Hello,

Our university robotics lab needs a tendon-driven robot hand for grasping research and student projects. It should have three fingers and an opposed thumb, roughly adult-sized, with a touch skin on the palm and fingers. We would take five a year.

Each digit must press with 3 N at its pad and be able to hold that grip for a half-hour lesson. A free finger should go from straight to a fist within 1.5 s. We log the posture at the joints, because motor positions say little once the hand has met an object. The palm should report at least 20 separate touch points, and each finger at least one reading.

The hand stands free on a dry bench. It may be at most 300 mm high, 150 mm across at its foot, 85 mm across the palm, and 22 mm across each finger above the knuckle. The whole set, electronics included, should stay under 1.3 kg. Students should be able to see the wiring in the foot.

Power comes from our 12 V, 5 A desk adapters with 5.5 x 2.1 mm plugs. Our logging computer takes 12-way flat cables at 1 mm pitch. A stop button must cut the drives but leave the logging alive. Skin and tendons wear out, so our technician must be able to change them with hand tools.

We have about 4,000 euros for each hand, parts and making together. We assume that you work as prototype firms usually do, with machining, sheet metal, welding, casting, moulding, plastic and metal printing and textile cutting in-house or nearby, plus a board house and the usual catalogues.

Kind regards,
The grasping lab

## Design

I start with the finger, since its force sizes most of the rest. Links of 45, 27 and 25 mm give an adult reach of 97 mm. With the pad's load 14 mm beyond the last joint, 3 N on a straight finger acts at 45 + 27 + 14 = 86 mm from the knuckle, so the knuckle needs 258 N mm.

**One motor for three joints**

A motor for every finger joint would mean nine. A 16 mm gearmotor is about the smallest that gives this torque with margin, and the palm's inside, 70 by 36 mm, takes eight of them at most, with no room left for the thumb. Smaller ones for the outer joints might fit, but three tendons would then have to pass each knuckle, and nine motors with their drivers would eat the budget. Motors below the palm would keep it free, but they are 52 mm long and would bring a 270 mm hand to 322 mm, over the limit. So one motor stands in the palm under each finger. A single tendon bends knuckle and middle joint, and a crossed cord makes the end joint follow.

The tendon acts at 6 mm on the knuckle and 4 mm on the middle joint. With the return springs' preload, the straight knuckle asks (258 + 11) / 6 = 45 N. The middle joint, which also drives the tip, asks about 41 N. The arms can't match both joints in every posture: in a pinch the figures are nearer 36 and 40 N, and friction has to bridge the difference.

The motor gives 0.4 N m at 0.26 A. On a spool with the cord at 5.275 mm that is 76 N, or about 61 N after a fifth is lost at idler and pulley. A full fist takes up 6 x 1.57 + 4 x 1.75 = 16.4 mm of cord, half a turn of the spool, which is 0.7 s at 45 rpm. Holding costs 0.26² x 13.3 = 0.9 W in the winding, so I hold the grip with current and add no brake. The drivers limit the current to 0.32 A, where the tendon sees about 95 N. The line is 0.55 mm braided polyethylene, good for 400 N before knots.

That pull must not reach the gearhead's shaft. Each spool runs on two ball bearings on a steel stub, and the stubs sit in a milled aluminium carrier whose leg bears on two ribs of the palm. A brass idler turns the tendon upward. It then takes one full turn round a free pulley on the knuckle's pin, which keeps the 6 mm arm through all 90°.

Torsion springs open the finger. The knuckle's has four turns of 0.7 mm wire on an 11.2 mm coil: 206,000 x 0.7⁴ / (64 x 11.2 x 4) = 17 N mm/rad. The outer joints have 0.5 mm wire and about 5.6 N mm/rad. These rates also share the travel between the joints when the finger closes freely. The end joint's cord runs between drums of 4.3 and 5.5 mm, so 100° at the middle joint gives 78° at the tip.

**A thumb that swings**

A thumb tendon from the palm would have to cross the swing axis, and the swing pin and servo already stand there. I put a 12 x 10 mm gearmotor in the thumb's base link instead. Its tendon acts at 7 mm. With the tip coupled one to one, 3 N on the pad asks about 31 N, and the motor gives 0.09 N m / 2.275 mm = 40 N at 0.2 A, or 36 N after friction.

A micro servo swings the thumb through ±45°. A sideways 3 N at the pad, 79 mm from the axis, asks 0.24 N m of the 0.3 N m it can hold. The servo carries no weight: the thumb hangs on a 6 mm pin in two ball bearings, and the servo's horn floats in a pocket and passes torque only.

The neck that leaves the palm through a window is 5.5 x 6.3 mm. In printed nylon, that sideways 3 N would move the thumb tip about 1.5 mm by the neck's bending alone; in aluminium it is 0.04 mm. So pivot piece and side bar are milled from 6061.

**Five hands a year**

Fourteen different housings and links are plastic. Moulds for fourteen shapes would never pay at this volume, and milling the links would take many setups for their slanting cord holes. I have them printed in PA12 powder. In return, bearing and pin bores are printed small and reamed, and every fine hole is straight, so that a drill can clear it. Small round parts are turned: stainless steel for pins, stubs and the knuckles' bearing hubs, brass for pulleys, bushes and the thumb's spool, aluminium for the finger spools. Motors, servo, bearings, potentiometers, dowels and screws come from catalogues.

**A skin that folds**

Single sensors would need a wire each and a common return. A grid needs one wire per line: six columns of silver-plated knit, a pressure-sensitive sheet and five rows. The thumb's window takes a piece out of one half of the palm, so two rows are short, and the crossings come to 3 x 6 + 2 x 3 = 24. The columns run on up the fingers as two strips each and pass under three pads, so a finger's pads need no wires of their own, but they give one common reading.

Over the joints the strips must fold. At the middle and end joints they meander. At every joint a 0.1 mm nylon backing covers their adhesive, and the links are cut back behind it. Each upright electrode is laid in four lengths, so a worn fold can be changed alone.

**Foot and boards**

The foot is two clear acrylic discs, 134 mm across, with a ring between them and the skin's scanning board inside. Steel would make it steadier, but a lower disc of this size would weigh 1.1 kg alone and break the mass limit. The main boards, 58 x 88 mm, measure 103 mm from corner to corner and don't fit into the 96 mm ring, so they stand beside the hand as a stack, with the stop switch on top. At their limits the four motors draw 1.2 A and the servo about 1.4 A from the 12 V side, well within the adapter's 5 A.

The finger motors' cables run down through the wrist and out at its rear. The fingers' sensor leads pass 6.5 mm holes in the palm's deck with their plugs on, and leave through the back cover. The skin has two plugs at the wrist.

**Building and mending**

The thumb's swing unit goes into the palm first, from the back. Each finger is built with its cords in place and then screwed on from above. The three motors, spools and their guard are built on the carrier outside the palm, the tendons are tied on, and the carrier follows from the back with two screws. For a new tendon the technician opens the cover and draws the carrier out to reach the spool. The dowels that hold the tendons' eyes stand in blind holes, so a new eye has to be tied round them in place. Coupling cords are clamped under a screw and can be drawn taut again.

**Check against the request**

The swing's angle sensor, asked for below, is still missing from the model that follows; I release it only when it is in.

- Height 270 mm (limit 300), foot 134 mm, or 145 mm with the bench clamp kept on it (limit 150): met. Palm 74 mm, or 75 mm with the outermost knuckle sensor (limit 85): met. Fingers 20 mm over their fabric bands (limit 22): met.
- Mass about 1.1 kg, or 1.15 kg with the bench clamp's 49 g (limit 1.3): met by estimate.
- 3 N at each pad: the drives have the force, with the least margin in the thumb (31 of 36 N). Whether a finger keeps its posture under that load is to be tested. Half closed, with 45° at the knuckle, the two joints would ask about 22 and 38 N, more than friction can bridge, and the finger would shift. The postures that hold 3 N have to be worked out; if your grasps need others, the arms at pulley and drum must change.
- Half-hour grip: 0.9 W a finger motor at rated torque, 0.2² x 16 = 0.64 W in the thumb's and 8.4 x 0.2 = 1.7 W in the servo; temperature to be tested.
- Fist in 1.5 s: met by calculation, 0.7 s at the motor's 45 rpm, or 1 s at the 90°/s that I rate the knuckle for.
- Touch: 24 palm points (at least 20 asked) and one reading a finger, met. The life of the folds is to be tested.
- Posture at the joints: missed at the swing and the four end joints. Knuckles, middle joints and the thumb's middle joint have potentiometers; the four end joints are inferred from their cords, and the swing rests on the servo's own control. The swing needs a sensor of its own, a magnet in the pivot piece's back and a Hall sensor in the servo frame behind it, fed by the logic's supply so that the stop leaves it alive. Along one axis the field would read the same on both sides of the middle, so the sensor must take its direction from two. Its seat beside the slot for the thumb's cable, its lead through the cover and a plug on the control board, where the fingers' plugs are full, have to be worked out; its accuracy so near the motors has to be tested. Sensors at the end joints would mean rebuilding those joints: is an angle inferred from the measured joint before them enough for you?
- Adapter, flat cables, visible wiring, stop button: met, with a 5.5 x 2.1 mm socket, 12-way sockets at 1 mm pitch and a clear foot. The stop cuts motors and servo and leaves the logic on.
- Mending with hand tools: met for the skin, which must be glued anew, with new terminals crimped to the palm's electrodes, and for tightening the coupling cords. Threading a new tendon round the knuckle's pulley in a built finger is to be tested. Changing a coupling cord, or the thumb's tendon, which is knotted in its spool's bore beyond the end of the motor's shaft, isn't shown: the steps have to be worked out and tried.
- 4,000 euros: not costed; parts and making have to be priced before release. Five actuators for twelve joints, printing without tools and catalogue parts serve it.

The main weakness is the free-standing foot. The hand without its boards weighs about 9.7 N, so 9.7 x 67 / 259 = 2.5 N from outside at a fingertip tips it. Grip forces close within the hand and don't reach the foot. Even a 150 mm foot and all the 0.2 kg left under the mass limit would bring this only to 11.7 x 75 / 259 = 3.4 N. So a detachable clamp, milled from aluminium, holds the lower disc's rim to the bench's edge for all work that pushes or pulls at the hand from outside, while for gripping alone it stands free as you ask, with the clamp kept upright at the back of the upper disc. The clamp's jaw reaches in between the discs, and one more of the base's M6 bolts presses from below against a bench top 24 to 40 mm thick. The same bolt, put through the jaw, screws the kept clamp to the upper disc; for work behind the cover the clamp comes off first. At 0.4 N m the bolt gives about 0.4 / (0.2 x 0.006) = 330 N, 7 mm inside the rim. The weakest direction is outward over the bench's edge, where the hand then tips at (9.7 x 67 + 330 x 7) / 259 = 11 N by calculation; its hold against pushes from every side has to be tested. There are no seals, so the hand stays on a dry bench.

design.py (build123d, millimetres) builds the pieces and their assembly, and ends with product, the parts list, where each made piece names the folder of its shop programs. Its other words: bodies: what moves as one, the first standing still; joins: how the copies of a body hold; joints: a tree, each at 0 in the pose drawn; stops: copies that meet at the end of a range; couples: gears, screws, belts and cables; springs: their two ends; cables: drawn only; order: each copy with the way it comes from, and how far; show: about six seconds of the product at work; beside: lies by the product; slings: cloth or cord fast to two bodies; yearly: how many are made in a year; spec: the ratings, loads, sizes and flows of such a product; drives: what moves each axis; tools: tool points with their payload. Part 1 of 4:

FILE: design.py
"""Tendon-driven research hand: three fingers and a thumb with a touch skin, on a clear base, with its boards beside it."""

import math

from build123d import *


# ---- Base
BASE_D, LOWER_T, UPPER_T, DISC_GAP = 134, 10, 8, 16
BOLT_R, BOLT_FIRST, BOLTS = 59, 15, 6  # M6, tightened to 0.4 N m only, because they stand outside the ring
RING_D, RING_WALL = 104, 4
GROOVE_DEEP, GROOVE_PLAY = 1, 0.4  # seats of the ring
RING_NOTCH, RING_NOTCH_AT = 4, 35  # the skin's cable is laid in here
COLLAR_D, COLLAR_H, COLLAR_RIM, COLLAR_TOP_D = 100, 10, 1.5, 66
PILOT_D, PILOT_H, PILOT_PLAY, CABLE_BORE = 26, 2, 0.1, 20
FLANGE_R, FLANGE_FIRST = 25, 15  # four M4
UPPER_Z = LOWER_T + DISC_GAP
COLLAR_Z = UPPER_Z + UPPER_T
WASHER_T = 1.6  # ISO 7089 M6
BENCH_JAW, BENCH_OPEN, BENCH_ARM, BENCH_BACK, BENCH_CLAMP_W, BENCH_FILLET = 12, 50, 8, 10, 15, 2  # the detachable clamp takes bench tops of 24 to 40 mm
BENCH_REACH = (BASE_D - RING_D) / 2 + BENCH_FILLET - 1  # its jaw ends 1 mm short of the ring
BENCH_WEB = COLLAR_D / 2 + 1 + BENCH_REACH  # when it isn't in use, it stands on the upper disc, beside the collar
BENCH_BOLT_R, BENCH_AT = BENCH_WEB - BENCH_FILLET - 7, 105  # midway between two base bolts
BENCH_INNER, BENCH_SEAT = [(0, BENCH_BOLT_R, z) for z in (BENCH_JAW + BENCH_OPEN, BENCH_JAW + BENCH_OPEN + BENCH_ARM)]  # ends of the bolt's thread

# ---- Wrist
WRIST_D, CUP_H, LID_T, LID_EDGE = 69, 24, 6, 4
CUP_WALL, CUP_FLOOR = 2.5, 4
WRIST_WINDOW, WRIST_WINDOW_Z = (26, 11), 16
REAR_WINDOW, REAR_WINDOW_Z = (27, 14), 12
LID_SCREW_R, LID_SCREW_FRONT, LID_SCREW_SEAT = 30.5, 45, 2.8  # four M2.5
LID_SCREW_REAR = 35  # degrees from the middle, clear of the back cover
CUP_BOSS_D, LID_PILOT_H = 7.4, 1.5
COLUMN_SOCKET_AT, ROW_SOCKET_AT, CRADLE_WALL, CRADLE_PLAY = (-4.5, -27, 11), (30, 170), 1, 0.1  # x, y and z behind the front window; radius and angle in the rim
CUP_Z = COLLAR_Z + COLLAR_H
LID_Z = CUP_Z + CUP_H
PALM_Z = LID_Z + LID_T

# ---- Palm, drawn at its height above the bench
PALM_W, PALM_FRONT, PALM_TOP, PALM_EDGE = 74, -18, 164, 2
WAIST_Z, FOOT_W, FOOT_FRONT = 91, 58, -5
PALM_BACK, PALM_WALL, DECK_T, FLOOR_T, COVER_T = 20, 2, 5, 3, 2.5
THUMB_WINDOW, THUMB_WINDOW_Z, WINDOW_EDGE = (25, 11), 122, 1  # its sides are bevelled for the neck at the ends of the swing
WINDOW_SEAM, WINDOW_SEAM_Z = 0.6, 130.5  # the line above the window
FOOT_SCREWS = [(x, y) for x in (-24, 24) for y in (0, 16)]  # M3
FOOT_PEGS, PEG_D, PEG_H = [(-12, -1.5), (12, -1.5)], 3, 2
FOOT_SLOT, FOOT_SLOT_Y = (40, 11), 7  # cable way to the wrist
BETWEEN_X = 12.5  # midway between the fingers
COVER_SCREWS = [(x, z) for x in (-BETWEEN_X, BETWEEN_X) for z in (80.5, 158.5)]  # M3
BOSS_D, COVER_BOSS_L, DRIVER_HOLE = 7.5, 6.5, 4.5
LEAD_HOLE_Y, LEAD_HOLE_D = 9, 6.5  # a finger's leads pass the deck with their plug on, and are laid into the carrier from the back
COVER_SLOT, COVER_SLOT_Z = (40, 7), 88.5
COVER_HOLE, COVER_HOLE_Z = (15, 6), 112  # passes the thumb's cable with its plug
VENT, VENT_Z, VENT_PITCH, VENTS = (56, 2), 130, 5, 5  # behind the motors
TIE_W, TIE_T, TIE_HEAD, SADDLE_L, SADDLE_BAR = 2.5, 1, (4.7, 5, 3.6), 7, 1.5  # cable ties and their saddles
COVER_SADDLE, COVER_SADDLE_H, COVER_BUNDLE = (26, 84), 4.5, (7.2, 3.2)  # x and z; the bundle's width and height
WRIST_SADDLE, WRIST_SADDLE_H, WRIST_BUNDLE = (4, 22), 7, (10.5, 3.5)  # x and y
DECK_Z = PALM_TOP - DECK_T

# ---- Links. Each is drawn along z from its nearer axis, which is x; it bends toward -y.
FINGER_X, FINGER_Y, KNUCKLE_Z = (-25, 0, 25), -10.5, 173
FIRST_L, MIDDLE_L, TIP_L, THUMB_L = 45, 27, 25, 43
LINK_W, SHELL_R, FIRST_R = 19, 6.5, 3.5
LINK_T = 16
KNUCKLE_RANGE, MIDDLE_RANGE, END_RANGE, THUMB_RANGE, SWING_RANGE = 90, 100, 78, 100, 45
BARREL_R, GAP, LEAD_IN = 6.5, 0.3, 0.3
CHEEK = (3.6, 6.3)  # the leaves that hold a joint's bearings, from the middle outward
EAR = (CHEEK[1] + GAP, LINK_W / 2)
PIN_D, PIN_HOLE, PIN_FLAT, PIN_FLAT_L, DOWEL_L, KNURL_L = 3, 2.95, 2.5, 2.7, 18, 2.2
SENSOR_PIN_HOLE = 2.9  # grips the plain pin that turns an angle sensor
SEAT_D, SEAT_L, FLANGE_D, FLANGE_T, RECESS_D = 6, 2.5, 7.2, 0.6, 7.6  # MF63 ball bearing
BUSH_BORE, SEAT_HOLE, BEARING_TIGHT, SHAFT_BORE = 3.05, 5.95, 0.01, 3.02  # seats in nylon, and the grip of those in metal
SLIP = 0.01  # under size, of a shaft that is pushed through ball bearings by hand
SHIM_D, SHIM_T, SPACER_L, AXIAL_PLAY = 4, 0.5, 2, 0.05  # rings between a link and its bearings' inner rings take the side forces; they are picked to leave this play
POT_D, POT_T, POT_TAIL, POT_PEG_R, POT_PEG_D, POT_PEG_H, ROTOR_D = 13, 2.4, (4, 7.5), 5.5, 1.5, 1, 5
ROTOR_RIM, ROTOR_PLAY = (7, 1), 0.03  # the rotor is captive in its case, and slides on the pin's flat
SENSOR_CHEEK = (-6.9, -4.2)  # of the middle joint
FIN, FIN_R = (-3.9, -1.3), 5  # the middle link's inner leaf, which is the flexor's drum
FIXED_DRUM, FIXED_DRUM_R, FIXED_CORD_X = (1.8, CHEEK[0]), 4.3, 3.1  # on the first link, radius to the cord's middle
TIP_DRUM, TIP_DRUM_R, TIP_CORD_X = (0.7, CHEEK[0] - GAP), 5.5, 2
DRUM_RIM, DRUM_GROOVE, CORD_D, CORD_HOLE, KNOT_D = 0.6, 1, 0.55, 1.4, 3
KNUCKLE_ARM, MIDDLE_ARM = 6, 4  # pulley and drum, to the flexor's middle; they stand as the levers of a force on the tip pad do
PULLEY_X, PULLEY_W, PULLEY_GROOVE, PULLEY_BORE, STRAND_X = -2, 2.6, 1.4, 3.05, 0.35  # the flexor takes one turn round the knuckle's pulley
FLEXOR_BORE, FLEXOR_HOLE, FLEXOR_SLOT, FLEXOR_SLOT_Y, NOSE_R = 2, 1.2, 2.2, (-6.6, -3), 2
CLAMP_D, CLAMP_DEEP, CLAMP_PILOT, CLAMP_PILOT_L = 5.6, 2, 1.7, 7.2  # a coupling cord takes two turns round a 2.2 x 6.5 tapping screw, is drawn taut by its tail, and clamped by the head
FIRST_CLAMP, TIP_CLAMP_Z = (2, 25), 12  # x and z on the link's back; in the thumb tip's far side
ANCHOR_D, ANCHOR_L, ANCHOR_HOLE, ANCHOR_Y, ANCHOR_Z = 2, 12, 1.95, 4.5, 13  # a flexor ends in an eye, tied with a Palomar knot, round a dowel pin across its link
MIDDLE_ANCHOR_X, THUMB_ANCHOR_X = 4.4, 6.9  # the floors of the pins' holes
EYE_POCKET_W, EYE_POCKET_Y, EYE_POCKET_Z = 3, 2.5, (8.5, 15.5)  # room for eye and knot
LEAD_D, LEAD_WAY = 1.2, 2
PIP_PIN_X, PIP_PIN_L, KNUCKLE_PIN_L = SENSOR_CHEEK[0] - POT_T, 18.5, 23

# ---- Return springs: wire, mean coil radius, turns, preload in degrees, length of the legs. Their legs lie on the link's back
# With the flexor's arms, their rates and preloads start a finger's joints together and close them in step
JOINT_SPRING, KNUCKLE_SPRING = (0.5, 4.5, 4, 35, 9), (0.7, 5.6, 4, 35, 7.5)
COIL_GAP, LEG_PLAY = 0.05, 0.3
KNUCKLE_SPRING_X, MIDDLE_SPRING_X, END_SPRING_X = 1.35, 0.25, -1.6
KNUCKLE_ARBOR, JOINT_ARBOR, ARBOR_BORE = (9, 4), (7, 2.5), 3.2  # diameter and length of the spacers that the springs wind on
SLEEVE_L, SLEEVE_NOSE = CHEEK[1] - SEAT_L - FIN[1] - AXIAL_PLAY, 2.2  # the middle joint's arbor reaches from the drum to the bearing's inner ring

# ---- Knuckle bracket, drawn about the knuckle's axis
TONGUE = (3.5, 5.5)  # the first link's leaves
BRACKET_CHEEK, HUB_R = (TONGUE[1] + GAP, 8.5), 7.5
HUB_T, HUB_SPIGOT, HUB_TIGHT, HUB_EDGE = 2, 9, 0.06, 0.5
HUB_FACE, KNUCKLE_BEARING_X = BRACKET_CHEEK[1] + HUB_T, TONGUE[1] + SPACER_L + AXIAL_PLAY + SEAT_L
HUB_RECESS = HUB_FACE - KNUCKLE_BEARING_X + FLANGE_T
BRACKET_DROP, BRACKET_T, SOLE_W, SOLE_T = KNUCKLE_Z - PALM_TOP, 3, 24.4, 1.2
BRACKET_BACK, TAIL_END, BRACKET_SCREWS = 9, 29, [(-4.5, 17.5), (4.5, 17.5)]  # M2.5
IDLER_D, IDLER_ROOT, IDLER_W, IDLER_GROOVE, IDLER_BORE = 10, 8, 2.6, 1.2, 3.1
IDLER_R = (IDLER_ROOT + CORD_D) / 2
LUG, LUG_R, IDLER_PIN_L = (IDLER_W / 2 + GAP, 4), 3.5, 8
RISE_X, RISE_Y = PULLEY_X + STRAND_X, -4  # where the flexor leaves the idler upward; the idler's rim runs clear of the palm's front wall
KEEPER, KEEPER_T = (235, 285), 1.2  # degrees of the bridge under the idler, which keeps a slack flexor in its groove
DECK_WINDOW, DECK_WINDOW_Y = (11.6, 11.5), -10.25
BRACKET_PILOT_H = 3  # stands in the deck's window and takes the tendon's pull

# ---- Finger drives
MOTOR_Y, MOTOR_Z = 11.5, 143.5
MOTOR_D, GEARHEAD_L, CAN_L, ENCODER_D, ENCODER_L = 16, 21, 25, 14, 6
MOTOR_BOSS_H, MOTOR_SHAFT_L, MOTOR_SCREW_R, MOTOR_SCREW_AT, MOTOR_SCREW_HEAD = 1.5, 14, 6.5, 45, 3.8  # two M2, ISO 7046
SPOOL_SEAT, STUB_D, SPOOL_BEARING_L = 8, 5, 2.5  # two MR85 ball bearings take the tendon's pull; they are pressed into the spool, and slide onto the stub with it
STUB_FOOT, STUB_SHOULDER, STUB_BORE, STUB_TIGHT = 2.3, (5.8, 0.4), 3.4, 0.02
CARRIER_W, CARRIER_T, CARRIER_Y, CARRIER_LEG, CARRIER_H = 66, 4, (-1, 19), 4, 10.5
CARRIER_SCREW_Z, CARRIER_CORD_HOLE = 7.5, 4
GUARD_D, GUARD_H, GUARD_T, NOZZLE_D, NOZZLE_BORE = 16.6, 6.5, 1.5, 3.7, 2.4  # a ring round each spool keeps slack turns on it
SPOOL_D, SPOOL_ROOT, SPOOL_HUB, SPOOL_L = 14, 10, 10.4, 10
SPOOL_GROOVE, SPOOL_SCREW_Z, SPOOL_RELIEF, KNOT_HOLE, KNOT_R = (1.5, 3.5), 7.5, (7, 0.3), 1, 5.8
SPOOL_SEAT_L = 2 * SPOOL_BEARING_L
SPOOL_R, SPOOL_Z = (SPOOL_ROOT + CORD_D) / 2, MOTOR_Z + CARRIER_T + STUB_SHOULDER[1]
CORD_Z = SPOOL_Z + sum(SPOOL_GROOVE) / 2
CORD_RUN = MOTOR_Y - FINGER_Y - RISE_Y
IDLER_SKEW = -math.degrees(math.atan(-RISE_X / CORD_RUN) + math.asin(SPOOL_R / math.hypot(RISE_X, CORD_RUN)))  # the idler's plane is tangent to the spool

# ---- Thumb. The pivot piece is drawn about the swing axis with +y outward; the base link about the middle joint.
SWING_X, SWING_Y, SWING_POSE = 16.5, -9.5, 34
THUMB_OUT, THUMB_Z, THUMB_LEAN, THUMB_POSE = 44, 164, 46, 15
PIVOT_Z, PIVOT_T, PIVOT_R, NECK_W, NECK_END = 118, 6.3, 7.5, 5.5, 26
PIVOT_EDGE, PIVOT_EDGE_END, NECK_FILLET, TENON_FILLET, TENON_PLAY = 1, 19, 3, 2, 0.05
PIVOT_BOSS, PIVOT_LAND = (9, 3.5), (7, 0.5)  # diameter and height; the land meets the bearing's inner ring only
SWING_PIN_D, SWING_PIN_L, SWING_PIN_HEAD, SWING_PIN_HOLE, END_FLOAT = 6, 23.5, (7, 1), 5.96, 0.2  # the pin is pressed in until a feeler gauge shows this float
SWING_SEAT, SWING_BEARING_L, SWING_FLANGE_D, SWING_SPAN = 10, 3, 11.2, 14.5  # two MF106 ball bearings carry the thumb
BAR_W, BAR_Y, BAR_END, BAR_FOOT, BAR_EDGE = 13, (15.5, 19.5), 6, 21.8, 0.6
BAR_SCREW_Z, RAIL_SCREW_SINK, TENON_Z = 0.5, 4.7, -36.8
NECK_SCREW, NECK_PIN, NECK_PIN_D, NECK_PIN_L, NECK_SCREW_HOLE = (24.7, 120.9), (28.1, 124.2), 2, 12, 2.1  # y and z
RAIL_W, RAIL_H, RAIL_ANGLE, RAIL_PLAY, RAIL_Z = 5.3, 1.5, 60, 0.15, -32  # dovetail: its width at the root, and the middle of its round end
BASE_END, BASE_CHEEK_R, HEAD_Z, SHANK_W, SHANK_Y, SHANK_Z, CAP_Z = 7, 6.7, -16, 16, 1.5, -29, -42
THUMB_BARREL_R, END_RECESS, BRIDGE, BRIDGE_Y, BRIDGE_BORE = 5.2, 13.5, (1.8, 4), 5.6, 5.55
THUMB_CHEEKS, THUMB_BEARING_X = [(-CHEEK[1], -4.7), (1.6, CHEEK[1])], CHEEK[1] + SHIM_T + AXIAL_PLAY + SEAT_L
THUMB_MOTOR_Y, THUMB_MOTOR_Z, THUMB_SPOOL_Z = 9.5, -11.5, -10.6
THUMB_SCREW_L, THUMB_SCREW_IN, THUMB_SCREW_HEAD = 16, 1.6, 3.3  # two M1.6 reach the motor from the bridge's top, where a straight key turns them
THUMB_SCREW_Z = THUMB_MOTOR_Z - THUMB_SCREW_IN + THUMB_SCREW_L
THUMB_BEARING, THUMB_SEAT = (4, 7, 2), 6.95  # an MR74 ball bearing beside the tendon takes its pull off the motor's shaft
THUMB_GUARD_D, THUMB_GUARD_Z, THUMB_NOZZLE_D = 6.05, -5.1, 1.5  # the base closes round the spool's rims up to this height, and the tendon leaves through a hole
CHAMBER_D, CHAMBER_Y = 7.6, 7.7  # above that, room for the set screw, open to the palm side
CAP_SLOT, CAP_NOTCH_Y = 8, 5.3  # for the leads, from the cap's mouth through its floor, whose edge keeps them off the encoder's magnet
MICRO, MICRO_GEARS, MICRO_CAN, MICRO_BACK, MICRO_SHAFT_L, MICRO_SCREWS, MICRO_BOSS = (12, 10), 9, 15, 29, 10, 9, 4  # N20 gearmotor
THUMB_RING_D, THUMB_SPOOL_ROOT, THUMB_SPOOL_L = 5.5, 4, 15.4
THUMB_RIM_D, THUMB_SHOULDER, THUMB_SPOOL_GROOVE, THUMB_WAIST = 5.8, (4.8, 0.2), (2.7, 5.3), (7.8, 12.2)
THUMB_SPOOL_SCREW_Z, THUMB_SLOT_R, THUMB_TAIL_Z = (THUMB_SPOOL_GROOVE[1] + THUMB_WAIST[0]) / 2, 2.1, 10.4
THUMB_ARM, THUMB_SECTOR, SECTOR_RIM = 7, (THUMB_CHEEKS[1][0], 4.2), 0.3  # the flexor's sector on the thumb link
THUMB_SPOOL_R = (THUMB_SPOOL_ROOT + CORD_D) / 2
THUMB_CORD_X, THUMB_CORD_Z = sum(THUMB_SECTOR) / 2, -6.9  # the live turn lies level with the sector's foot, and leaves less than 4 degrees off both grooves
THUMB_DRUM, THUMB_DRUM_R, THUMB_KNOT_Z = (-TIP_DRUM[1], -TIP_DRUM[0]), 4.3, -3  # equal drums in tip and base, for the coupling cord
BASE_DRUM = (THUMB_CHEEKS[0][1] + GAP, -1.8)
THUMB_SLOTS, THUMB_SLOT_Y = [((4, 7.5), (36, 38.5)), ((-0.5, 4.5), (41, THUMB_L))], 5.5  # x and z of the stepped gap in the link's back
THUMB_SPRING_X, THUMB_LEAD_D = (BASE_DRUM[1] + THUMB_SECTOR[0]) / 2, 1.6

# ---- Servo and its frame, drawn about the swing axis from the underside of the ears
SERVO_L, SERVO_W, SERVO_UP, SERVO_DOWN, SERVO_AXIS, SERVO_COLLAR = 22.8, 12.2, 6.8, 14.5, 6.1, (11.6, 4)
SERVO_EARS, SERVO_EAR_T, SERVO_HOLES, SPLINE_D = 32.3, 2.5, 27.8, 4.8
HORN_D, HORN_H, HORN_ARMS, HORN_ARM_T, HORN_SCREW = 7.2, 3.7, (12.4, 4), 1.5, (3.6, 1)
HORN_Z = SERVO_UP + SERVO_COLLAR[1] + 0.5
HORN_IN, HORN_POCKET, HORN_PLAY = 2.7, 3.2, 0.05  # the horn floats in its pocket, and passes torque only
SERVO_MID, SERVO_Z = SERVO_AXIS - SERVO_L / 2, PIVOT_Z + HORN_IN - HORN_H - HORN_Z
FRAME_Y, FRAME_X, FRAME_Z, LEDGE_T = (8, 11), (-30, 18.2), (-5, 37.5), 8
TOWER_R, TOWER_FOOT_Y, TOWER_FOOT_W, TOWER_GRIP, TOWER_POCKET = 6.3, 4, 32, 4, 7.6  # the bearings' housing, and its foot on two blocks of the palm
TOWER_SEAT, SERVO_PILOT = 9.95, 1.6
FRAME_SCREWS, TOWER_SCREWS = [(-27, 14), (14.8, -1.5)], [(-11.5, 27), (11.5, 27)]  # x and z, M3
FRAME_SLOT, FRAME_SLOT_AT = (11, 4.5), (-5, 19)  # passes the thumb's cable with its plug
BOSS_TOP = PIVOT_Z + PIVOT_T + PIVOT_BOSS[1] + PIVOT_LAND[1]
SWING_BEARING_Z = (BOSS_TOP + END_FLOAT, BOSS_TOP + END_FLOAT + SWING_SPAN + SWING_BEARING_L)  # their outer faces, above the bench
TOWER_Z = (SWING_BEARING_Z[0] + FLANGE_T - SERVO_Z, SWING_BEARING_Z[1] - FLANGE_T - SERVO_Z)

# ---- Touch skin. Electrodes of silver-plated knit run from the palm's waist to the fingertips, stuck by their backs into grooves.
# The pressure-sensitive sheet and pads are glued to the plastic beside the grooves, and lie dry on the electrodes.
# The rows are stuck to a sheer cover and lie dry on the sheet; the spacer between them bonds cover and sheet.
SKIN_T, STRIP_W, STRIP_X, GROOVE_W = 0.5, 3, 2.75, 3.3
WAVE_W, WAVE_PITCH, WAVE_SLOT = 4.4, 2.3, 0.8
FIRST_PAD, FIRST_PAD_W, FIRST_PAD_T = (14, 34), 14, 1
MIDDLE_PAD, TIP_PAD, PAD_WRAP = (10, 18), (8.5, 14), 55
BAND_Z, BAND_W = (19, 31), 3
SHEET_X, SHEET_Z, COVER_CUT = (-33, 35), (WAIST_Z, 156), ((0.5, 32), (116, 133))
ROW_Z, ROW_W, ROW_ENDS = (105, 117, 129, 141, 153), 4, (-1, 31)
SHEET_SLIT, SHEET_BRIDGE, SHEET_BRIDGE_Z = 1.5, 1.5, (97, 147)  # slits part a finger's two columns, so that the palm doesn't shunt its pads
SHEET_CUT_Z = (109, 138.5)  # the sheet keeps off the columns where they pass the thumb's window
PATCH_L = 8  # an electrode is laid in four lengths, so that a worn fold is changed alone; a sunk patch with conductive adhesive laps each seam
DETOUR_W, DETOUR_X, DETOUR_LOW, DETOUR_HIGH = 1.6, (31, 34.1), (113.5, 110.4), (134, 137.1)  # the index finger's columns pass the thumb's window, 1.5 apart
SKIN_LAYERS, SKIN_PLAY = 4, (GROOVE_W - STRIP_W) / 2
STRIPS = [x + dx for x in FINGER_X for dx in (-STRIP_X, STRIP_X)]
SKIN_Y = LINK_T / 2 - SKIN_T  # the floor of the strips' grooves
# Over each joint a backing covers the strips' adhesive, and the links are cut back behind it; the stops bear beside these pockets
# A fold: its width, its ends in the nearer and the farther link, the pockets' floors there, and the radius that the barrels keep
KNUCKLE_FOLD = (2 * STRIP_X + STRIP_W, (-BRACKET_DROP, FIRST_PAD[0]), (-6.2, -6.2), BARREL_R)  # folds outward: it is laid with a slight outward bow, and drawn flat
MIDDLE_FOLD = (2 * STRIP_X + WAVE_W, (-10.5, MIDDLE_PAD[0]), (-4.8, -1), FIN_R)  # folds inward
END_FOLD = (2 * STRIP_X + WAVE_W, (-7, TIP_PAD[0]), (-4.8, -1), TIP_DRUM_R + DRUM_RIM)  # folds inward
BACKING_T, BACKING_LAP, FOLD_PLAY, BARREL_FRONT = 0.1, 1, 0.25, -2  # a backing laps onto a ledge at each end, so that no adhesive stays bare
KNUCKLE_RELIEF = 1.6  # the gap that stays behind the strips at the knuckle's stop
MIDDLE_SEAM = MIDDLE_PAD[0] + BACKING_LAP + PATCH_L / 2
# Each electrode ends in a tail, which a sleeved terminal is crimped through. The terminal is glued into a seat of the palm, whose shoulder takes a pull on the wire
TAIL_W, TAIL_IN, TERMINAL, TERMINAL_Z, TERMINAL_PLAY = 1.6, 4, (2.4, 1.5, 5), 87, 0.1
SLEEVE_D, TAB_W, TAB_CHEEK, SHOULDER_T = 1.5, 4.5, 2, 1
ROW_TAIL_X = SHEET_X[0] - 1.5 * SKIN_T  # the rows' tails turn through the palm's front wall
GUARD_X, GUARD_W = 32.25, 2  # a grounded row along the skin's lower edge drains leakage; the two outer wires are its own

# ---- Boards
BOARD_T, BOARD_SIZE, BOARD_HOLES, BOARD_R = 1.6, (58, 88), (50, 80), 3
STACK_AT, STACK_TURN, FEET_H, STANDOFF_H, STUD_L = (144.5, 33), 21, 5, 20, 6
ADAPTER_SIZE, ADAPTER_AT, ADAPTER_TURN, ADAPTER_HEADER_X = (37, 20), (156, -49), -65, -3.5
SKIN_BOARD_SIZE, SKIN_BOARD_HOLES, SKIN_BOARD_AT, SKIN_BOARD_TURN, SKIN_POST_H = (36, 28), [(-14.5, 10.5), (14.5, -10.5)], (15, 0), 34, 6
# Connectors on their boards: x, y, and the way that the mouth or the long side points
MOTOR_SOCKETS, THUMB_SOCKET = [(-25, y, 180) for y in (-23.25, -7.75, 7.75)], (-26, 23.25, 180)
SERVO_SOCKET, SUPPLY_SOCKET, STACK_SOCKET = (-13, 40, 90), (8, 37, 90), (23, 18.5, 90)
BOX_HEADERS = [(-22, -21, 270), (-13, 31, 0), (22.5, -14, 90)]
SENSOR_SOCKETS, SCAN_SOCKET = [(-26, y, 180) for y in (1, 9.5, 18)], (-26, 16, 180)  # one for each finger; the skin's is on the underside
FLAT_SOCKET, STOP_SWITCH = (-10, -32, 0), (13.5, 33, 0)
SKIN_SOCKETS, ADAPTER_FLAT_SOCKET = [(-15, -4, 180), (15, 4, 0)], (15, 0, 0)
PH, SH = (2, 7.6, 4.8, 1.95), (1, 4.3, 2.9, 1.5)  # JST series: pitch, depth, height, end margin
PICO, COLUMN_WAYS, ROW_WAYS = (1.25, 6, 4.2, 1.6), 8, 5  # Molex PicoBlade, wire to wire: the skin is unplugged at the wrist
ELECTRODE_PINS = [*[f"COLUMN{k}" for k in range(1, 7)], *[f"STRIPE{k}" for k in range(1, 6)], "GND"]  # the skin board's first socket, from pin 1
BOX, BOX_PLUG, BOX_FLOOR, PLUG_HEAD = (28, 9, 9), (22.4, 6), 2.5, (25, 6.5)  # IDC 16-way
RIBBON_W, RIBBON_T, FLAT_W, FLAT_T = 20.3, 0.9, 13, 0.3  # 16 cores at 1.27, 12 at 1.0
FLAT_SOCKET_SIZE, JACK, JACK_TAGS = (5.3, 17.2, 2), (14, 9, 11), [(0, -6.45, 0), (0, -0.45, 0), (-4.7, -3.45, 90)]
STACK_WAYS, STACK_SOCKET_H, HEADER_PITCH = 14, 8.5, 2.54

# ---- Screw holes and inserts
CLEAR = {1.6: 1.8, 2: 2.4, 2.5: 2.9, 3: 3.4, 4: 4.5, 6: 6.6}
PITCH = {1.6: 0.35, 2: 0.4, 2.5: 0.45, 3: 0.5, 4: 0.7, 6: 1}
INSERT_L = {2: 3, 2.5: 4, 3: 5}
FAR = 40

UP, DOWN = (Align.CENTER, Align.CENTER, Align.MIN), (Align.CENTER, Align.CENTER, Align.MAX)
X, Y, Z = Vector(1, 0, 0), Vector(0, 1, 0), Vector(0, 0, 1)


def sin(angle):
    return math.sin(math.radians(angle))


def cos(angle):
    return math.cos(math.radians(angle))


def tan(angle):
    return math.tan(math.radians(angle))


def on_circle(radius, count, first):
    return [(radius * cos(first + 360 * k / count), radius * sin(first + 360 * k / count)) for k in range(count)]


def both(leaf):
    """A span along x and its mirror image."""
    return [(-leaf[1], -leaf[0]), leaf]


# ---------------------------------------------------------------- Features


def rod(start, end, d, mode=Mode.ADD):
    way = Vector(end) - Vector(start)
    with Locations(Plane(start, z_dir=way)):
        Cylinder(d / 2, way.length, align=UP, mode=mode)


def bore(start, end, d):
    rod(start, end, d, Mode.SUBTRACT)


def block(xs, ys, zs, mode=Mode.ADD):
    with Locations((sum(xs) / 2, sum(ys) / 2, sum(zs) / 2)):
        Box(abs(xs[1] - xs[0]), abs(ys[1] - ys[0]), abs(zs[1] - zs[0]), mode=mode)


def panel(xs, ys, mode=Mode.ADD, play=0):
    with Locations((sum(xs) / 2, sum(ys) / 2)):
        Rectangle(xs[1] - xs[0] + 2 * play, ys[1] - ys[0] + 2 * play, mode=mode)


def lead_in(mouth, inward, d, size=LEAD_IN):
    with Locations(Plane(mouth, z_dir=inward)):
        Cone(d / 2 + size, d / 2, size, align=UP, mode=Mode.SUBTRACT)


def insert_hole(mouth, inward, size, extra=1.5):
    bore(mouth, Vector(mouth) + inward * (INSERT_L[size] + extra), size + 1)


def across(profile, span, mode=Mode.ADD):
    """Extrudes a side profile, drawn in y and z, over a span of x."""
    extrude(Plane.YZ.offset(span[0]) * profile, amount=span[1] - span[0], dir=X, mode=mode)


def outline(*corners):
    with BuildSketch() as sketch:
        with BuildLine():
            Polyline(*corners, close=True)
        make_face()
    return sketch.sketch


def turned(*corners):
    """Revolves a profile of radii and heights about z."""
    revolve(Plane.XZ * outline(*corners), Axis.Z)


def patch_pocket(x, y, z):
    block((x - GROOVE_W / 2, x + GROOVE_W / 2), (y, y + SKIN_T), (z - PATCH_L / 2 - SKIN_PLAY, z + PATCH_L / 2 + SKIN_PLAY), Mode.SUBTRACT)


def tie_saddle(place, wide, high):
    """A bridge on z = 0 of place; the bundle lies on it along x, and the tie passes under its bar."""
    with BuildPart() as saddle:
        Box(SADDLE_L, wide, high, align=UP)
        with Locations((0, 0, high - SADDLE_BAR)):
            Box(TIE_W + 1, wide, TIE_T + 1, align=DOWN, mode=Mode.SUBTRACT)
    return saddle.part.moved(place)


def socket_size(series, ways):
    pitch, deep, high, margin = series
    return deep, (ways - 1) * pitch + 2 * margin, high


def cradle(place, ways):
    """A post on the cup's floor, with a pocket for a socket whose mouth is toward +x of place; lips at both ends take the plug's push and pull."""
    deep, wide, high = socket_size(PICO, ways)
    wall = CRADLE_WALL + CRADLE_PLAY
    with Locations(place):
        block((-deep / 2 - wall, deep / 2 + CRADLE_WALL), (-wide / 2 - wall, wide / 2 + wall), (CUP_FLOOR - place.position.Z, high / 2))
        Box(deep + 2 * CRADLE_PLAY, wide + 2 * CRADLE_PLAY, CUP_H, align=UP, mode=Mode.SUBTRACT)
        block((-deep / 2 - wall, deep), (0.4 - wide / 2, wide / 2 - 0.4), (0.4, high + CRADLE_WALL), Mode.SUBTRACT)


# ---------------------------------------------------------------- Base and wrist

BOLT_SPOTS = on_circle(BOLT_R, BOLTS, BOLT_FIRST)
FLANGE_SPOTS = on_circle(FLANGE_R, 4, FLANGE_FIRST)
BENCH_SPOTS = on_circle(BENCH_BOLT_R, 1, BENCH_AT)
LID_SPOTS = [(side * LID_SCREW_R * sin(angle), LID_SCREW_R * cos(angle)) for angle in (LID_SCREW_REAR, 180 - LID_SCREW_FRONT) for side in (-1, 1)]
ON_CUP = Location((*WRIST_SADDLE, CUP_FLOOR), (0, 0, 90))
COLUMN_CRADLE = Location(COLUMN_SOCKET_AT, (0, 0, -90))
ROW_CRADLE = Rot(0, 0, ROW_SOCKET_AT[1]) * Pos(ROW_SOCKET_AT[0], 0, CUP_H - PICO[2] - CRADLE_PLAY)
GROOVE_R = (RING_D / 2 - RING_WALL - GROOVE_PLAY, RING_D / 2 + GROOVE_PLAY)
SKIN_BOARD = Location((*SKIN_BOARD_AT, LOWER_T + SKIN_POST_H), (0, 0, SKIN_BOARD_TURN))
POST_SPOTS = [tuple((SKIN_BOARD * Pos(x, y)).position)[:2] for x, y in SKIN_BOARD_HOLES]


def ring_groove():
    with BuildSketch() as groove:
        Circle(GROOVE_R[1])
        Circle(GROOVE_R[0], mode=Mode.SUBTRACT)
    return groove.sketch


def make_lower_disc():
    with BuildPart() as disc:
        Cylinder(BASE_D / 2, LOWER_T, align=UP)
        extrude(Plane.XY.offset(LOWER_T) * ring_groove(), amount=-GROOVE_DEEP, mode=Mode.SUBTRACT)
        with Locations(*BOLT_SPOTS):
            Hole(6 / 2)  # M6
        with Locations(*POST_SPOTS):
            Hole(2.5 / 2)  # M2.5 for the skin board's posts
    return disc.part


def make_upper_disc():
    with BuildPart() as disc:
        Cylinder(BASE_D / 2, UPPER_T, align=UP)
        extrude(ring_groove(), amount=GROOVE_DEEP, mode=Mode.SUBTRACT)
        Hole(PILOT_D / 2)
        with Locations(*BOLT_SPOTS):
            Hole(CLEAR[6] / 2)
        with Locations(*FLANGE_SPOTS):
            Hole(4 / 2)  # M4
        with Locations(*BENCH_SPOTS):
            Hole(6 / 2)  # M6, keeps the bench clamp
    return disc.part


RING_H = DISC_GAP + 2 * GROOVE_DEEP
RING_CABLE_Z = SKIN_POST_H + GROOVE_DEEP + BOARD_T + SH[2] / 2


def make_spacer_ring():
    with BuildPart() as ring:
        Cylinder(RING_D / 2, RING_H, align=UP)
        Hole(RING_D / 2 - RING_WALL)
        with Locations(Location((0, 0, RING_CABLE_Z - RING_NOTCH / 2), (0, 0, RING_NOTCH_AT))):
            Box(RING_D, RING_NOTCH, RING_H, align=(Align.MIN, Align.CENTER, Align.MIN), mode=Mode.SUBTRACT)
    return ring.part


def make_collar():
    inner, pilot, top = CABLE_BORE / 2, (PILOT_D - PILOT_PLAY) / 2, COLLAR_H + PILOT_H
    with BuildPart() as collar:
        turned((inner, -PILOT_H), (pilot - LEAD_IN, -PILOT_H), (pilot, LEAD_IN - PILOT_H), (pilot, 0), (COLLAR_D / 2, 0), (COLLAR_D / 2, COLLAR_RIM),
               (COLLAR_TOP_D / 2, COLLAR_H), (pilot, COLLAR_H), (pilot, top - LEAD_IN), (pilot - LEAD_IN, top), (inner, top))
        with Locations(*FLANGE_SPOTS):
            Hole(CLEAR[4] / 2)
    return collar.part


def make_bench_clamp():
    """It hooks over the lower disc's rim and under the bench; it is drawn about the base's axis with +y outward, as it is kept on the upper disc."""
    low, high, end = BENCH_JAW, BENCH_INNER[2], BENCH_SEAT[2]
    tip, web, back = BENCH_WEB - BENCH_REACH, BENCH_WEB, BENCH_WEB + BENCH_BACK
    with BuildPart() as clamp:
        with BuildSketch(mode=Mode.PRIVATE) as side:
            add(outline((tip, 0), (back, 0), (back, end), (tip, end), (tip, high), (web, high), (web, low), (tip, low)))
            for z in (low, high):
                fillet(side.vertices().sort_by_distance((web, z, 0))[0], BENCH_FILLET)
        across(side.sketch, (-BENCH_CLAMP_W / 2, BENCH_CLAMP_W / 2))
        bore(BENCH_INNER, BENCH_SEAT, 6)  # M6; the key for the kept clamp's bolt passes here too
        bore((0, BENCH_BOLT_R, 0), (0, BENCH_BOLT_R, low), CLEAR[6])
    return clamp.part


def make_wrist_cup():
    with BuildPart() as cup:
        Cylinder(WRIST_D / 2, CUP_H, align=UP)
        bore((0, 0, CUP_FLOOR), (0, 0, CUP_H), WRIST_D - 2 * CUP_WALL)
        for x, y in LID_SPOTS:
            rod((x, y, CUP_FLOOR), (x, y, CUP_H), CUP_BOSS_D)
            insert_hole((x, y, CUP_H), -Z, 2.5, 2.5)
        for (wide, high), z, side in ((WRIST_WINDOW, WRIST_WINDOW_Z, -1), (REAR_WINDOW, REAR_WINDOW_Z, 1)):
            block((-wide / 2, wide / 2), (side * (FLANGE_R + 1), side * WRIST_D), (z - high / 2, z + high / 2), Mode.SUBTRACT)
        Hole(PILOT_D / 2 + PILOT_PLAY)
        lead_in((0, 0, 0), Z, PILOT_D + 2 * PILOT_PLAY, 0.5)
        with Locations(*FLANGE_SPOTS):
            Hole(CLEAR[4] / 2, CUP_FLOOR)
        add(tie_saddle(ON_CUP, WRIST_BUNDLE[0], WRIST_SADDLE_H))
        cradle(COLUMN_CRADLE, COLUMN_WAYS)
        cradle(ROW_CRADLE, ROW_WAYS)
    return cup.part


def make_wrist_lid():
    with BuildPart() as lid:
        Cylinder(WRIST_D / 2, LID_T, align=UP)
        fillet(lid.edges().sort_by(Axis.Z)[-1], LID_EDGE)
        Cylinder(LID_SCREW_R - CUP_BOSS_D / 2 - 0.2, LID_PILOT_H, align=DOWN)  # pilot between the cup's bosses
        chamfer(lid.edges().sort_by(Axis.Z)[0], 0.5)
        with Locations(*[(x, y, LID_T) for x, y in LID_SPOTS]):
            CounterBoreHole(CLEAR[2.5] / 2, 2.45, LID_SCREW_SEAT)
        with Locations(*FOOT_SCREWS):
            Hole(4 / 2)  # M3 inserts
        for x, y in FOOT_PEGS:
            bore((x, y, LID_T), (x, y, LID_T - PEG_H - 0.5), PEG_D + GAP)
        with BuildSketch():
            with Locations((0, FOOT_SLOT_Y)):
                RectangleRounded(*FOOT_SLOT, 3)
        extrude(amount=LID_T, both=True, mode=Mode.SUBTRACT)
    return lid.part


# ---------------------------------------------------------------- Palm


def palm_face():
    half, foot = PALM_W / 2, FOOT_W / 2
    return outline((-foot, PALM_Z), (foot, PALM_Z), (half, WAIST_Z), (half, PALM_TOP), (-half, PALM_TOP), (-half, WAIST_Z))


def palm_plan(z, inset):
    """The palm's section at a height; below the waist it draws in toward the foot."""
    draw = max(WAIST_Z - z, 0) / (WAIST_Z - PALM_Z)
    half, front = PALM_W / 2 - inset - draw * (PALM_W - FOOT_W) / 2, PALM_FRONT + inset + draw * (FOOT_FRONT - PALM_FRONT)
    with BuildSketch() as plan:
        add(outline((-half, front), (half, front), (half, PALM_BACK), (-half, PALM_BACK)))
        fillet(plan.vertices().group_by(Axis.Y)[0], max(PALM_EDGE - inset, 0.5))
    return Plane.XY.offset(z) * plan.sketch


def palm_block(low, high, inset=0):
    with BuildPart() as body:
        loft([palm_plan(low, inset), palm_plan(WAIST_Z, inset)], ruled=True)
        extrude(palm_plan(WAIST_Z, inset), amount=high - WAIST_Z, dir=Z)
    return body.part


# The terminals' mouths: x across the tail, y out of its face, z toward the electrode. Guard and columns from the left, then the rows
COLUMN_TERMINALS = [Pos(x, PALM_FRONT - (layer + 0.5) * SKIN_T, TERMINAL_Z) for x, layer in ((-GUARD_X, 2), *[(x, 0) for x in STRIPS], (GUARD_X, 2))]
ROW_TERMINALS = [Plane((ROW_TAIL_X, PALM_FRONT, z), x_dir=Z, z_dir=-Y).location for z in ROW_Z]


def terminal_seats():
    """Tabs under the palm's waist and a rib behind its front wall."""
    wide, thick, long = TERMINAL
    end = -long - SHOULDER_T
    for place in COLUMN_TERMINALS:
        with Locations(place):
            back = PALM_FRONT + PALM_WALL - place.position.Y
            block((-TAB_W / 2, TAB_W / 2), (SKIN_T / 2, back), (end, WAIST_Z - TERMINAL_Z))
            block((-TAB_W / 2, TAB_W / 2), (-thick / 2, back), (end, TAB_CHEEK - long))
            block((-wide / 2 - TERMINAL_PLAY, wide / 2 + TERMINAL_PLAY), (-thick, thick / 2), (-long, 0), Mode.SUBTRACT)
            block((-SLEEVE_D / 2 - TERMINAL_PLAY, SLEEVE_D / 2 + TERMINAL_PLAY), (-thick, thick / 2), (end, 0), Mode.SUBTRACT)
    block((PALM_WALL / 2 - PALM_W / 2, ROW_TAIL_X + thick / 2 + PALM_WALL / 2), (PALM_FRONT + PALM_WALL, PALM_FRONT - end), (ROW_Z[0] - TAB_W / 2, DECK_Z))
    for place in ROW_TERMINALS:
        with Locations(place):
            Box(wide + 2 * TERMINAL_PLAY, thick + 2 * TERMINAL_PLAY, long, align=DOWN, mode=Mode.SUBTRACT)
            Cylinder(SLEEVE_D / 2, -end, align=DOWN, mode=Mode.SUBTRACT)


def make_palm():
    with BuildPart() as palm:
        add(palm_block(PALM_Z, PALM_TOP))
        add(palm_block(PALM_Z + FLOOR_T, DECK_Z, PALM_WALL), mode=Mode.SUBTRACT)
        wall = PALM_FRONT + PALM_WALL
        for x, z in COVER_SCREWS:
            block((x - BOSS_D / 2, x + BOSS_D / 2), (PALM_BACK - COVER_BOSS_L, PALM_BACK), (z - BOSS_D / 2, z + BOSS_D / 2))
            insert_hole((x, PALM_BACK, z), -Y, 3, 0.7)
        for x in (-BETWEEN_X, BETWEEN_X):  # ribs that take the tendons' pull from the motor carrier
            z = MOTOR_Z + CARRIER_SCREW_Z
            block((x - BOSS_D / 2, x + BOSS_D / 2), (wall, CARRIER_Y[0]), (z - BOSS_D / 2 + 0.1, DECK_Z))
            insert_hole((x, CARRIER_Y[0], z), -Y, 3, 2.5)
            bore((x, LEAD_HOLE_Y, DECK_Z), (x, LEAD_HOLE_Y, PALM_TOP), LEAD_HOLE_D)
        for x, z in FRAME_SCREWS:
            mouth = (SWING_X + x, SWING_Y + FRAME_Y[0], SERVO_Z + z)
            rod((mouth[0], wall, mouth[2]), mouth, BOSS_D + 0.5)
            insert_hole(mouth, -Y, 3)
        seat, top = (wall, SWING_Y + TOWER_FOOT_Y), SERVO_Z + FRAME_Z[1]  # blocks that lead the thumb's moment into the side wall and the deck
        for (x, z), span in zip(TOWER_SCREWS, ((SWING_X - TOWER_FOOT_W / 2, SWING_X - TOWER_POCKET), (SWING_X + TOWER_POCKET, PALM_W / 2 - PALM_WALL / 2))):
            block(span, seat, (SERVO_Z + z - BOSS_D / 2, top))
            insert_hole((SWING_X + x, seat[1], SERVO_Z + z), -Y, 3)
        block((DECK_WINDOW[0] / 2 + GAP, SWING_X - TOWER_POCKET), seat, (top, DECK_Z))
        for layers, xs, zs in ((1, SHEET_X, SHEET_Z), (2, (STRIP_X, SHEET_X[1]), (SHEET_CUT_Z[0] + GAP, SHEET_CUT_Z[1] - GAP))):
            extrude(Plane.XZ.offset(-PALM_FRONT) * skin_lands(xs, zs), amount=layers * SKIN_T, dir=-Y)
        for x in STRIPS:
            patch_pocket(x, PALM_FRONT, SHEET_Z[1])
        with Locations(*[(x, PALM_FRONT, PALM_TOP) for x in FINGER_X]):  # ledges for the knuckles' backings
            Box(KNUCKLE_FOLD[0] + 2 * FOLD_PLAY, 2 * BACKING_T, BACKING_LAP, align=DOWN, mode=Mode.SUBTRACT)
        wide, high = THUMB_WINDOW
        block((SWING_X - wide / 2 + 1, SWING_X + wide / 2), (PALM_FRONT, PALM_FRONT + WINDOW_SEAM), (WINDOW_SEAM_Z, WINDOW_SEAM_Z + WINDOW_SEAM), Mode.SUBTRACT)
        block((SWING_X - wide / 2, SWING_X + wide / 2), (PALM_FRONT, wall), (THUMB_WINDOW_Z - high / 2, THUMB_WINDOW_Z + high / 2), Mode.SUBTRACT)
        bevel = [(SWING_X + side * (wide / 2 + x), PALM_FRONT + y) for side, x, y in ((-1, WINDOW_EDGE, 0), (1, WINDOW_EDGE, 0), (1, 0, WINDOW_EDGE), (-1, 0, WINDOW_EDGE))]
        extrude(Plane.XY.offset(THUMB_WINDOW_Z) * outline(*bevel), amount=high / 2, both=True, mode=Mode.SUBTRACT)
        terminal_seats()
        with BuildSketch(Plane.XY.offset(DECK_Z)):
            with Locations(*[(x, DECK_WINDOW_Y) for x in FINGER_X]):
                Rectangle(*DECK_WINDOW)
            with Locations(*[(x + PULLEY_X, wall) for x in FINGER_X]):
                Rectangle(FLEXOR_SLOT, 2 * CORD_D + GAP)  # the flexor passes here
            with Locations(*[(x + dx, FINGER_Y + dy) for x in FINGER_X for dx, dy in BRACKET_SCREWS]):
                Circle(3.5 / 2)  # M2.5 inserts
            with Locations(*FOOT_SCREWS):
                Circle(DRIVER_HOLE / 2)
        extrude(amount=DECK_T, mode=Mode.SUBTRACT)
        with BuildSketch(Plane.XY.offset(PALM_Z)):
            with Locations((0, FOOT_SLOT_Y)):
                RectangleRounded(*FOOT_SLOT, 3)
            with Locations(*FOOT_SCREWS):
                Circle(CLEAR[3] / 2)
        extrude(amount=FLOOR_T, mode=Mode.SUBTRACT)
        for x, y in FOOT_SCREWS:
            bore((x, y, PALM_Z + FLOOR_T), (x, y, WAIST_Z), 6)
        with Locations(*[(x, y, PALM_Z) for x, y in FOOT_PEGS]):
            Cone(PEG_D / 2 - LEAD_IN, PEG_D / 2, PEG_H, align=DOWN)
    return palm.part


ON_COVER = Plane((COVER_SADDLE[0], PALM_BACK + COVER_T, COVER_SADDLE[1]), x_dir=X, z_dir=Y).location

def make_back_cover():
    inner = PALM_W / 2 - PALM_WALL - 0.2
    with BuildPart() as cover:
        extrude(Plane.XZ.offset(-PALM_BACK) * palm_face(), amount=COVER_T, dir=Y)
        chamfer(cover.faces().sort_by(Axis.Y)[-1].edges(), 1)
        for span in both((inner - 1.5, inner)):  # lips inside the palm's walls
            block(span, (PALM_BACK - 1.5, PALM_BACK), (WAIST_Z + 2, MOTOR_Z - 2))
        for x, z in COVER_SCREWS:
            bore((x, PALM_BACK, z), (x, PALM_BACK + COVER_T, z), CLEAR[3])
        with BuildSketch(Plane.XZ.offset(-PALM_BACK)):
            with Locations((0, COVER_SLOT_Z)):
                SlotOverall(*COVER_SLOT)
            with Locations((BETWEEN_X, COVER_HOLE_Z)):
                SlotOverall(*COVER_HOLE)
            with Locations((0, VENT_Z)):
                with GridLocations(1, VENT_PITCH, 1, VENTS):
                    SlotOverall(*VENT)
        extrude(amount=-COVER_T, mode=Mode.SUBTRACT)
        add(tie_saddle(ON_COVER, COVER_BUNDLE[0], COVER_SADDLE_H))
    return cover.part


# ---------------------------------------------------------------- Finger drives

MOTOR_SCREWS = on_circle(MOTOR_SCREW_R, 2, MOTOR_SCREW_AT)
CARRIER_CORD_X = RISE_X - (CARRIER_Y[0] + CARRIER_LEG / 2 - FINGER_Y - RISE_Y) * tan(IDLER_SKEW)


def make_motor_carrier():
    front, back = CARRIER_Y
    with BuildPart() as carrier:
        across(outline((front, 0), (back, 0), (back, CARRIER_T), (front + CARRIER_LEG, CARRIER_T), (front + CARRIER_LEG, CARRIER_H), (front, CARRIER_H)), (-CARRIER_W / 2, CARRIER_W / 2))
        for x in FINGER_X:
            with Locations((x, MOTOR_Y, CARRIER_T)):
                Hole(SPOOL_SEAT / 2)
                with Locations(*MOTOR_SCREWS):
                    CounterSinkHole(CLEAR[2] / 2, MOTOR_SCREW_HEAD / 2 + 0.1, CARRIER_T, 90)
            bore((x + CARRIER_CORD_X, front, CORD_Z - MOTOR_Z), (x + CARRIER_CORD_X, front + CARRIER_LEG, CORD_Z - MOTOR_Z), CARRIER_CORD_HOLE)
        for x in (-BETWEEN_X, BETWEEN_X):
            with BuildSketch():
                with Locations((x, back)):
                    SlotCenterToCenter(2 * (back - LEAD_HOLE_Y), LEAD_HOLE_D, 90)
            extrude(amount=CARRIER_T, mode=Mode.SUBTRACT)
            bore((x, front, CARRIER_SCREW_Z), (x, front + CARRIER_LEG, CARRIER_SCREW_Z), CLEAR[3])
    return carrier.part


def make_finger_motor():
    with BuildPart() as motor:
        Cylinder(MOTOR_D / 2, GEARHEAD_L, align=DOWN)
        rod((0, 0, -GEARHEAD_L), (0, 0, -GEARHEAD_L - CAN_L), MOTOR_D - 0.4)
        rod((0, 0, -GEARHEAD_L - CAN_L), (0, 0, -GEARHEAD_L - CAN_L - ENCODER_L), ENCODER_D)
        Cylinder(SPOOL_SEAT / 2 - 0.02, MOTOR_BOSS_H, align=UP)
        bore((0, 0, MOTOR_BOSS_H - 0.3), (0, 0, MOTOR_BOSS_H), 6.6)
        bore((0, 0, -6), (0, 0, MOTOR_BOSS_H), PIN_D + 0.06)
        for x, y in MOTOR_SCREWS:
            bore((x, y, 0), (x, y, -4.6), 2)  # M2
    return motor.part


def make_motor_shaft(length):
    with BuildPart() as shaft:
        rod((0, 0, -4.5), (0, 0, length), PIN_D)
        block((PIN_FLAT - PIN_D / 2, PIN_D), (-PIN_D, PIN_D), (length - 7, length), Mode.SUBTRACT)
    return shaft.part


def make_spool_stub():
    inner, foot, shoulder, seat, end = STUB_BORE / 2, (SPOOL_SEAT + STUB_TIGHT) / 2, STUB_SHOULDER[0] / 2, (STUB_D - SLIP) / 2, STUB_SHOULDER[1] + SPOOL_SEAT_L
    with BuildPart() as stub:
        turned((inner, -STUB_FOOT), (foot - LEAD_IN, -STUB_FOOT), (foot, LEAD_IN - STUB_FOOT), (foot, 0), (shoulder, 0), (shoulder, STUB_SHOULDER[1]), (seat, STUB_SHOULDER[1]),
               (seat, end - LEAD_IN), (seat - LEAD_IN, end), (inner, end))
    return stub.part


def make_spool():
    inner, seat, relief, hub, rim, root = SHAFT_BORE / 2, (SPOOL_SEAT - BEARING_TIGHT) / 2, SPOOL_RELIEF[0] / 2, SPOOL_HUB / 2, SPOOL_D / 2, SPOOL_ROOT / 2
    floor = SPOOL_SEAT_L + SPOOL_RELIEF[1]
    with BuildPart() as spool:
        turned((inner, floor + (relief - inner) * tan(20)), (relief, floor), (relief, SPOOL_SEAT_L), (seat, SPOOL_SEAT_L), (seat, LEAD_IN), (seat + LEAD_IN, 0), (rim, 0), (rim, SPOOL_GROOVE[0]),
               (root, SPOOL_GROOVE[0]), (root, SPOOL_GROOVE[1]), (rim, SPOOL_GROOVE[1]), (rim, SPOOL_SEAT_L), (hub, SPOOL_SEAT_L), (hub, SPOOL_L), (inner, SPOOL_L))
        bore((0, 0, SPOOL_SCREW_Z), (rim, 0, SPOOL_SCREW_Z), 2.5)  # M2.5 set screw
        bore((0, KNOT_R, SPOOL_GROOVE[1]), (0, KNOT_R, SPOOL_SEAT_L), KNOT_HOLE)  # the tendon is knotted above it, and takes two dead turns
    return spool.part


def make_spool_guard():
    """It lies against the carrier's leg, under the carrier's two screws; a nozzle leads each tendon through the leg."""
    front, back, z = CARRIER_Y[0], CARRIER_Y[0] + CARRIER_LEG, CORD_Z - MOTOR_Z
    with BuildPart() as guard:
        with BuildSketch(Plane.XY.offset(CARRIER_T)):
            for x in FINGER_X:
                with Locations((x, MOTOR_Y)):
                    Circle(GUARD_D / 2)
                panel((x - SPOOL_D / 2, x + SPOOL_D / 2), (back, MOTOR_Y))
            panel((FINGER_X[0], FINGER_X[2]), (back, back + GUARD_T))
        extrude(amount=GUARD_H)
        for x in FINGER_X:
            rod((x + CARRIER_CORD_X, back, z), (x + CARRIER_CORD_X, front, z), NOZZLE_D)
            bore((x, MOTOR_Y, CARRIER_T), (x, MOTOR_Y, CARRIER_T + GUARD_H), SPOOL_D + 2 * GAP)
            bore((x + CARRIER_CORD_X, front, z), (x + CARRIER_CORD_X, back, z), NOZZLE_BORE)
            block((x + CARRIER_CORD_X - NOZZLE_BORE / 2 - 0.1, x + SPOOL_R - GAP), (back, MOTOR_Y), (z - NOZZLE_BORE / 2 - 0.1, z + NOZZLE_BORE / 2 + 0.1), Mode.SUBTRACT)
        for x in (-BETWEEN_X, BETWEEN_X):
            bore((x, back, CARRIER_SCREW_Z), (x, back + GUARD_T, CARRIER_SCREW_Z), CLEAR[3])
    return guard.part


def sheave(d, root, wide, groove, hole):
    inner, rim, side = hole / 2, d / 2, wide / 2
    with BuildPart() as wheel:
        turned((inner, -side), (rim, -side), (rim, -groove / 2), (root / 2, -groove / 2), (root / 2, groove / 2), (rim, groove / 2), (rim, side), (inner, side))
        lead_in((0, 0, side), -Z, hole)
    return wheel.part


IDLER_SIZES, PULLEY_SIZES = (IDLER_D, IDLER_ROOT, IDLER_W, IDLER_GROOVE, IDLER_BORE), (2 * BARREL_R, 2 * KNUCKLE_ARM - CORD_D, PULLEY_W, PULLEY_GROOVE, PULLEY_BORE)


def make_knuckle_pulley():  # its rim runs closer to link and bracket than the cord is thick
    return sheave(*PULLEY_SIZES)


def make_idler():
    return sheave(*IDLER_SIZES)


# ---------------------------------------------------------------- Links


def link_section(corner, scale=1):
    with BuildSketch() as section:
        RectangleRounded(LINK_W * scale, LINK_T * scale, corner * scale)
    return section.sketch


def joint_end(z, way, wedge, leaves):
    """What is cut from a link's end at z (way: 1 its far end, -1 its near end). The back is left square and stops the straight joint; the palm side
    is cut back by wedge and stops the bent one. leaves: the link's own barrels (span, radius); between them is room for the other link's."""
    edge = LINK_W
    with BuildPart() as waste:
        across(outline((0, z), (edge, z), (edge, z + way * edge), (-edge, z + way * edge), (-edge, z - way * edge * tan(wedge))), (-edge, edge))
        ends = [-edge, *[x for span, _ in leaves for x in span], edge]
        for x0, x1 in zip(ends[::2], ends[1::2]):
            if x1 > x0:
                rod((x0, 0, z), (x1, 0, z), 2 * (BARREL_R + GAP))
        for (x0, x1), radius in leaves:
            keep = Pos((x0 + x1) / 2, 0, z) * Cylinder(radius, x1 - x0, rotation=(0, 90, 0), mode=Mode.PRIVATE)
            add(keep, mode=Mode.SUBTRACT)
    return waste.part


def bearing_seats(z, left, right):
    """Two seats in line, with recesses for the flanges in the outer faces at left and right."""
    bore((left, 0, z), (right, 0, z), SEAT_HOLE)
    bore((left, 0, z), (left + FLANGE_T, 0, z), RECESS_D)
    bore((right, 0, z), (right - FLANGE_T, 0, z), RECESS_D)


def pin_hole(mouth, d=PIN_HOLE):
    bore((-LINK_W, 0, 0), (LINK_W, 0, 0), d)
    lead_in((mouth, 0, 0), X * -math.copysign(1, mouth), d)


def spring_rise(spring):
    return spring[2] * (spring[0] + COIL_GAP)


def leg_way(spring, x, z, way):
    """Start, end and diameter of the hole for the leg of a spring at x and z: way is 1 for the leg in the farther link."""
    start = Vector(x + way * spring_rise(spring) / 2, spring[1], z)
    return start, start + Z * way * (spring[4] + 0.5), spring[0] + LEG_PLAY


def strip_grooves(z0, z1, seam=None):
    for x in (-STRIP_X, STRIP_X):
        block((x - GROOVE_W / 2, x + GROOVE_W / 2), (-LINK_T, -SKIN_Y), (z0, z1), Mode.SUBTRACT)
        if seam:
            patch_pocket(x, -SKIN_Y, seam)


def cord_clamp(floor, out):
    """The counterbore and pilot hole of a clamp screw, whose head bears at floor."""
    bore(floor, floor + out * LINK_T, CLAMP_D)
    bore(floor, floor - out * CLAMP_PILOT_L, CLAMP_PILOT)


def backing_ends(fold):
    near, far = fold[1]
    return near - BACKING_LAP, far + BACKING_LAP


def fold_pocket(fold, z, far):
    """Room for the strips behind their backing, at a joint at z; far is 1 in the joint's farther link."""
    wide, ends, floors, barrel = fold
    with BuildSketch(mode=Mode.PRIVATE) as pocket:
        if barrel < BARREL_R:
            Circle(BARREL_R + GAP)
            panel((BARREL_FRONT, LINK_T), (-LINK_T, LINK_T), Mode.SUBTRACT)
        else:
            Rectangle(LINK_T, KNUCKLE_RELIEF, rotation=(0.5 - far) * KNUCKLE_RANGE, align=(Align.MAX, Align.CENTER))
        panel((-LINK_T, floors[far]), sorted((0, ends[far])))
        panel((-LINK_T, BACKING_T - SKIN_Y), sorted((0, backing_ends(fold)[far])))
        Circle(barrel, mode=Mode.SUBTRACT)
    across(Pos(0, z) * pocket.sketch, (-wide / 2 - FOLD_PLAY, wide / 2 + FOLD_PLAY), Mode.SUBTRACT)


def eye_pocket(x, side):
    """It opens to the back (side 1) or to the palm side (-1)."""
    block((x - EYE_POCKET_W / 2, x + EYE_POCKET_W / 2), (side * EYE_POCKET_Y, side * LINK_T), EYE_POCKET_Z, Mode.SUBTRACT)
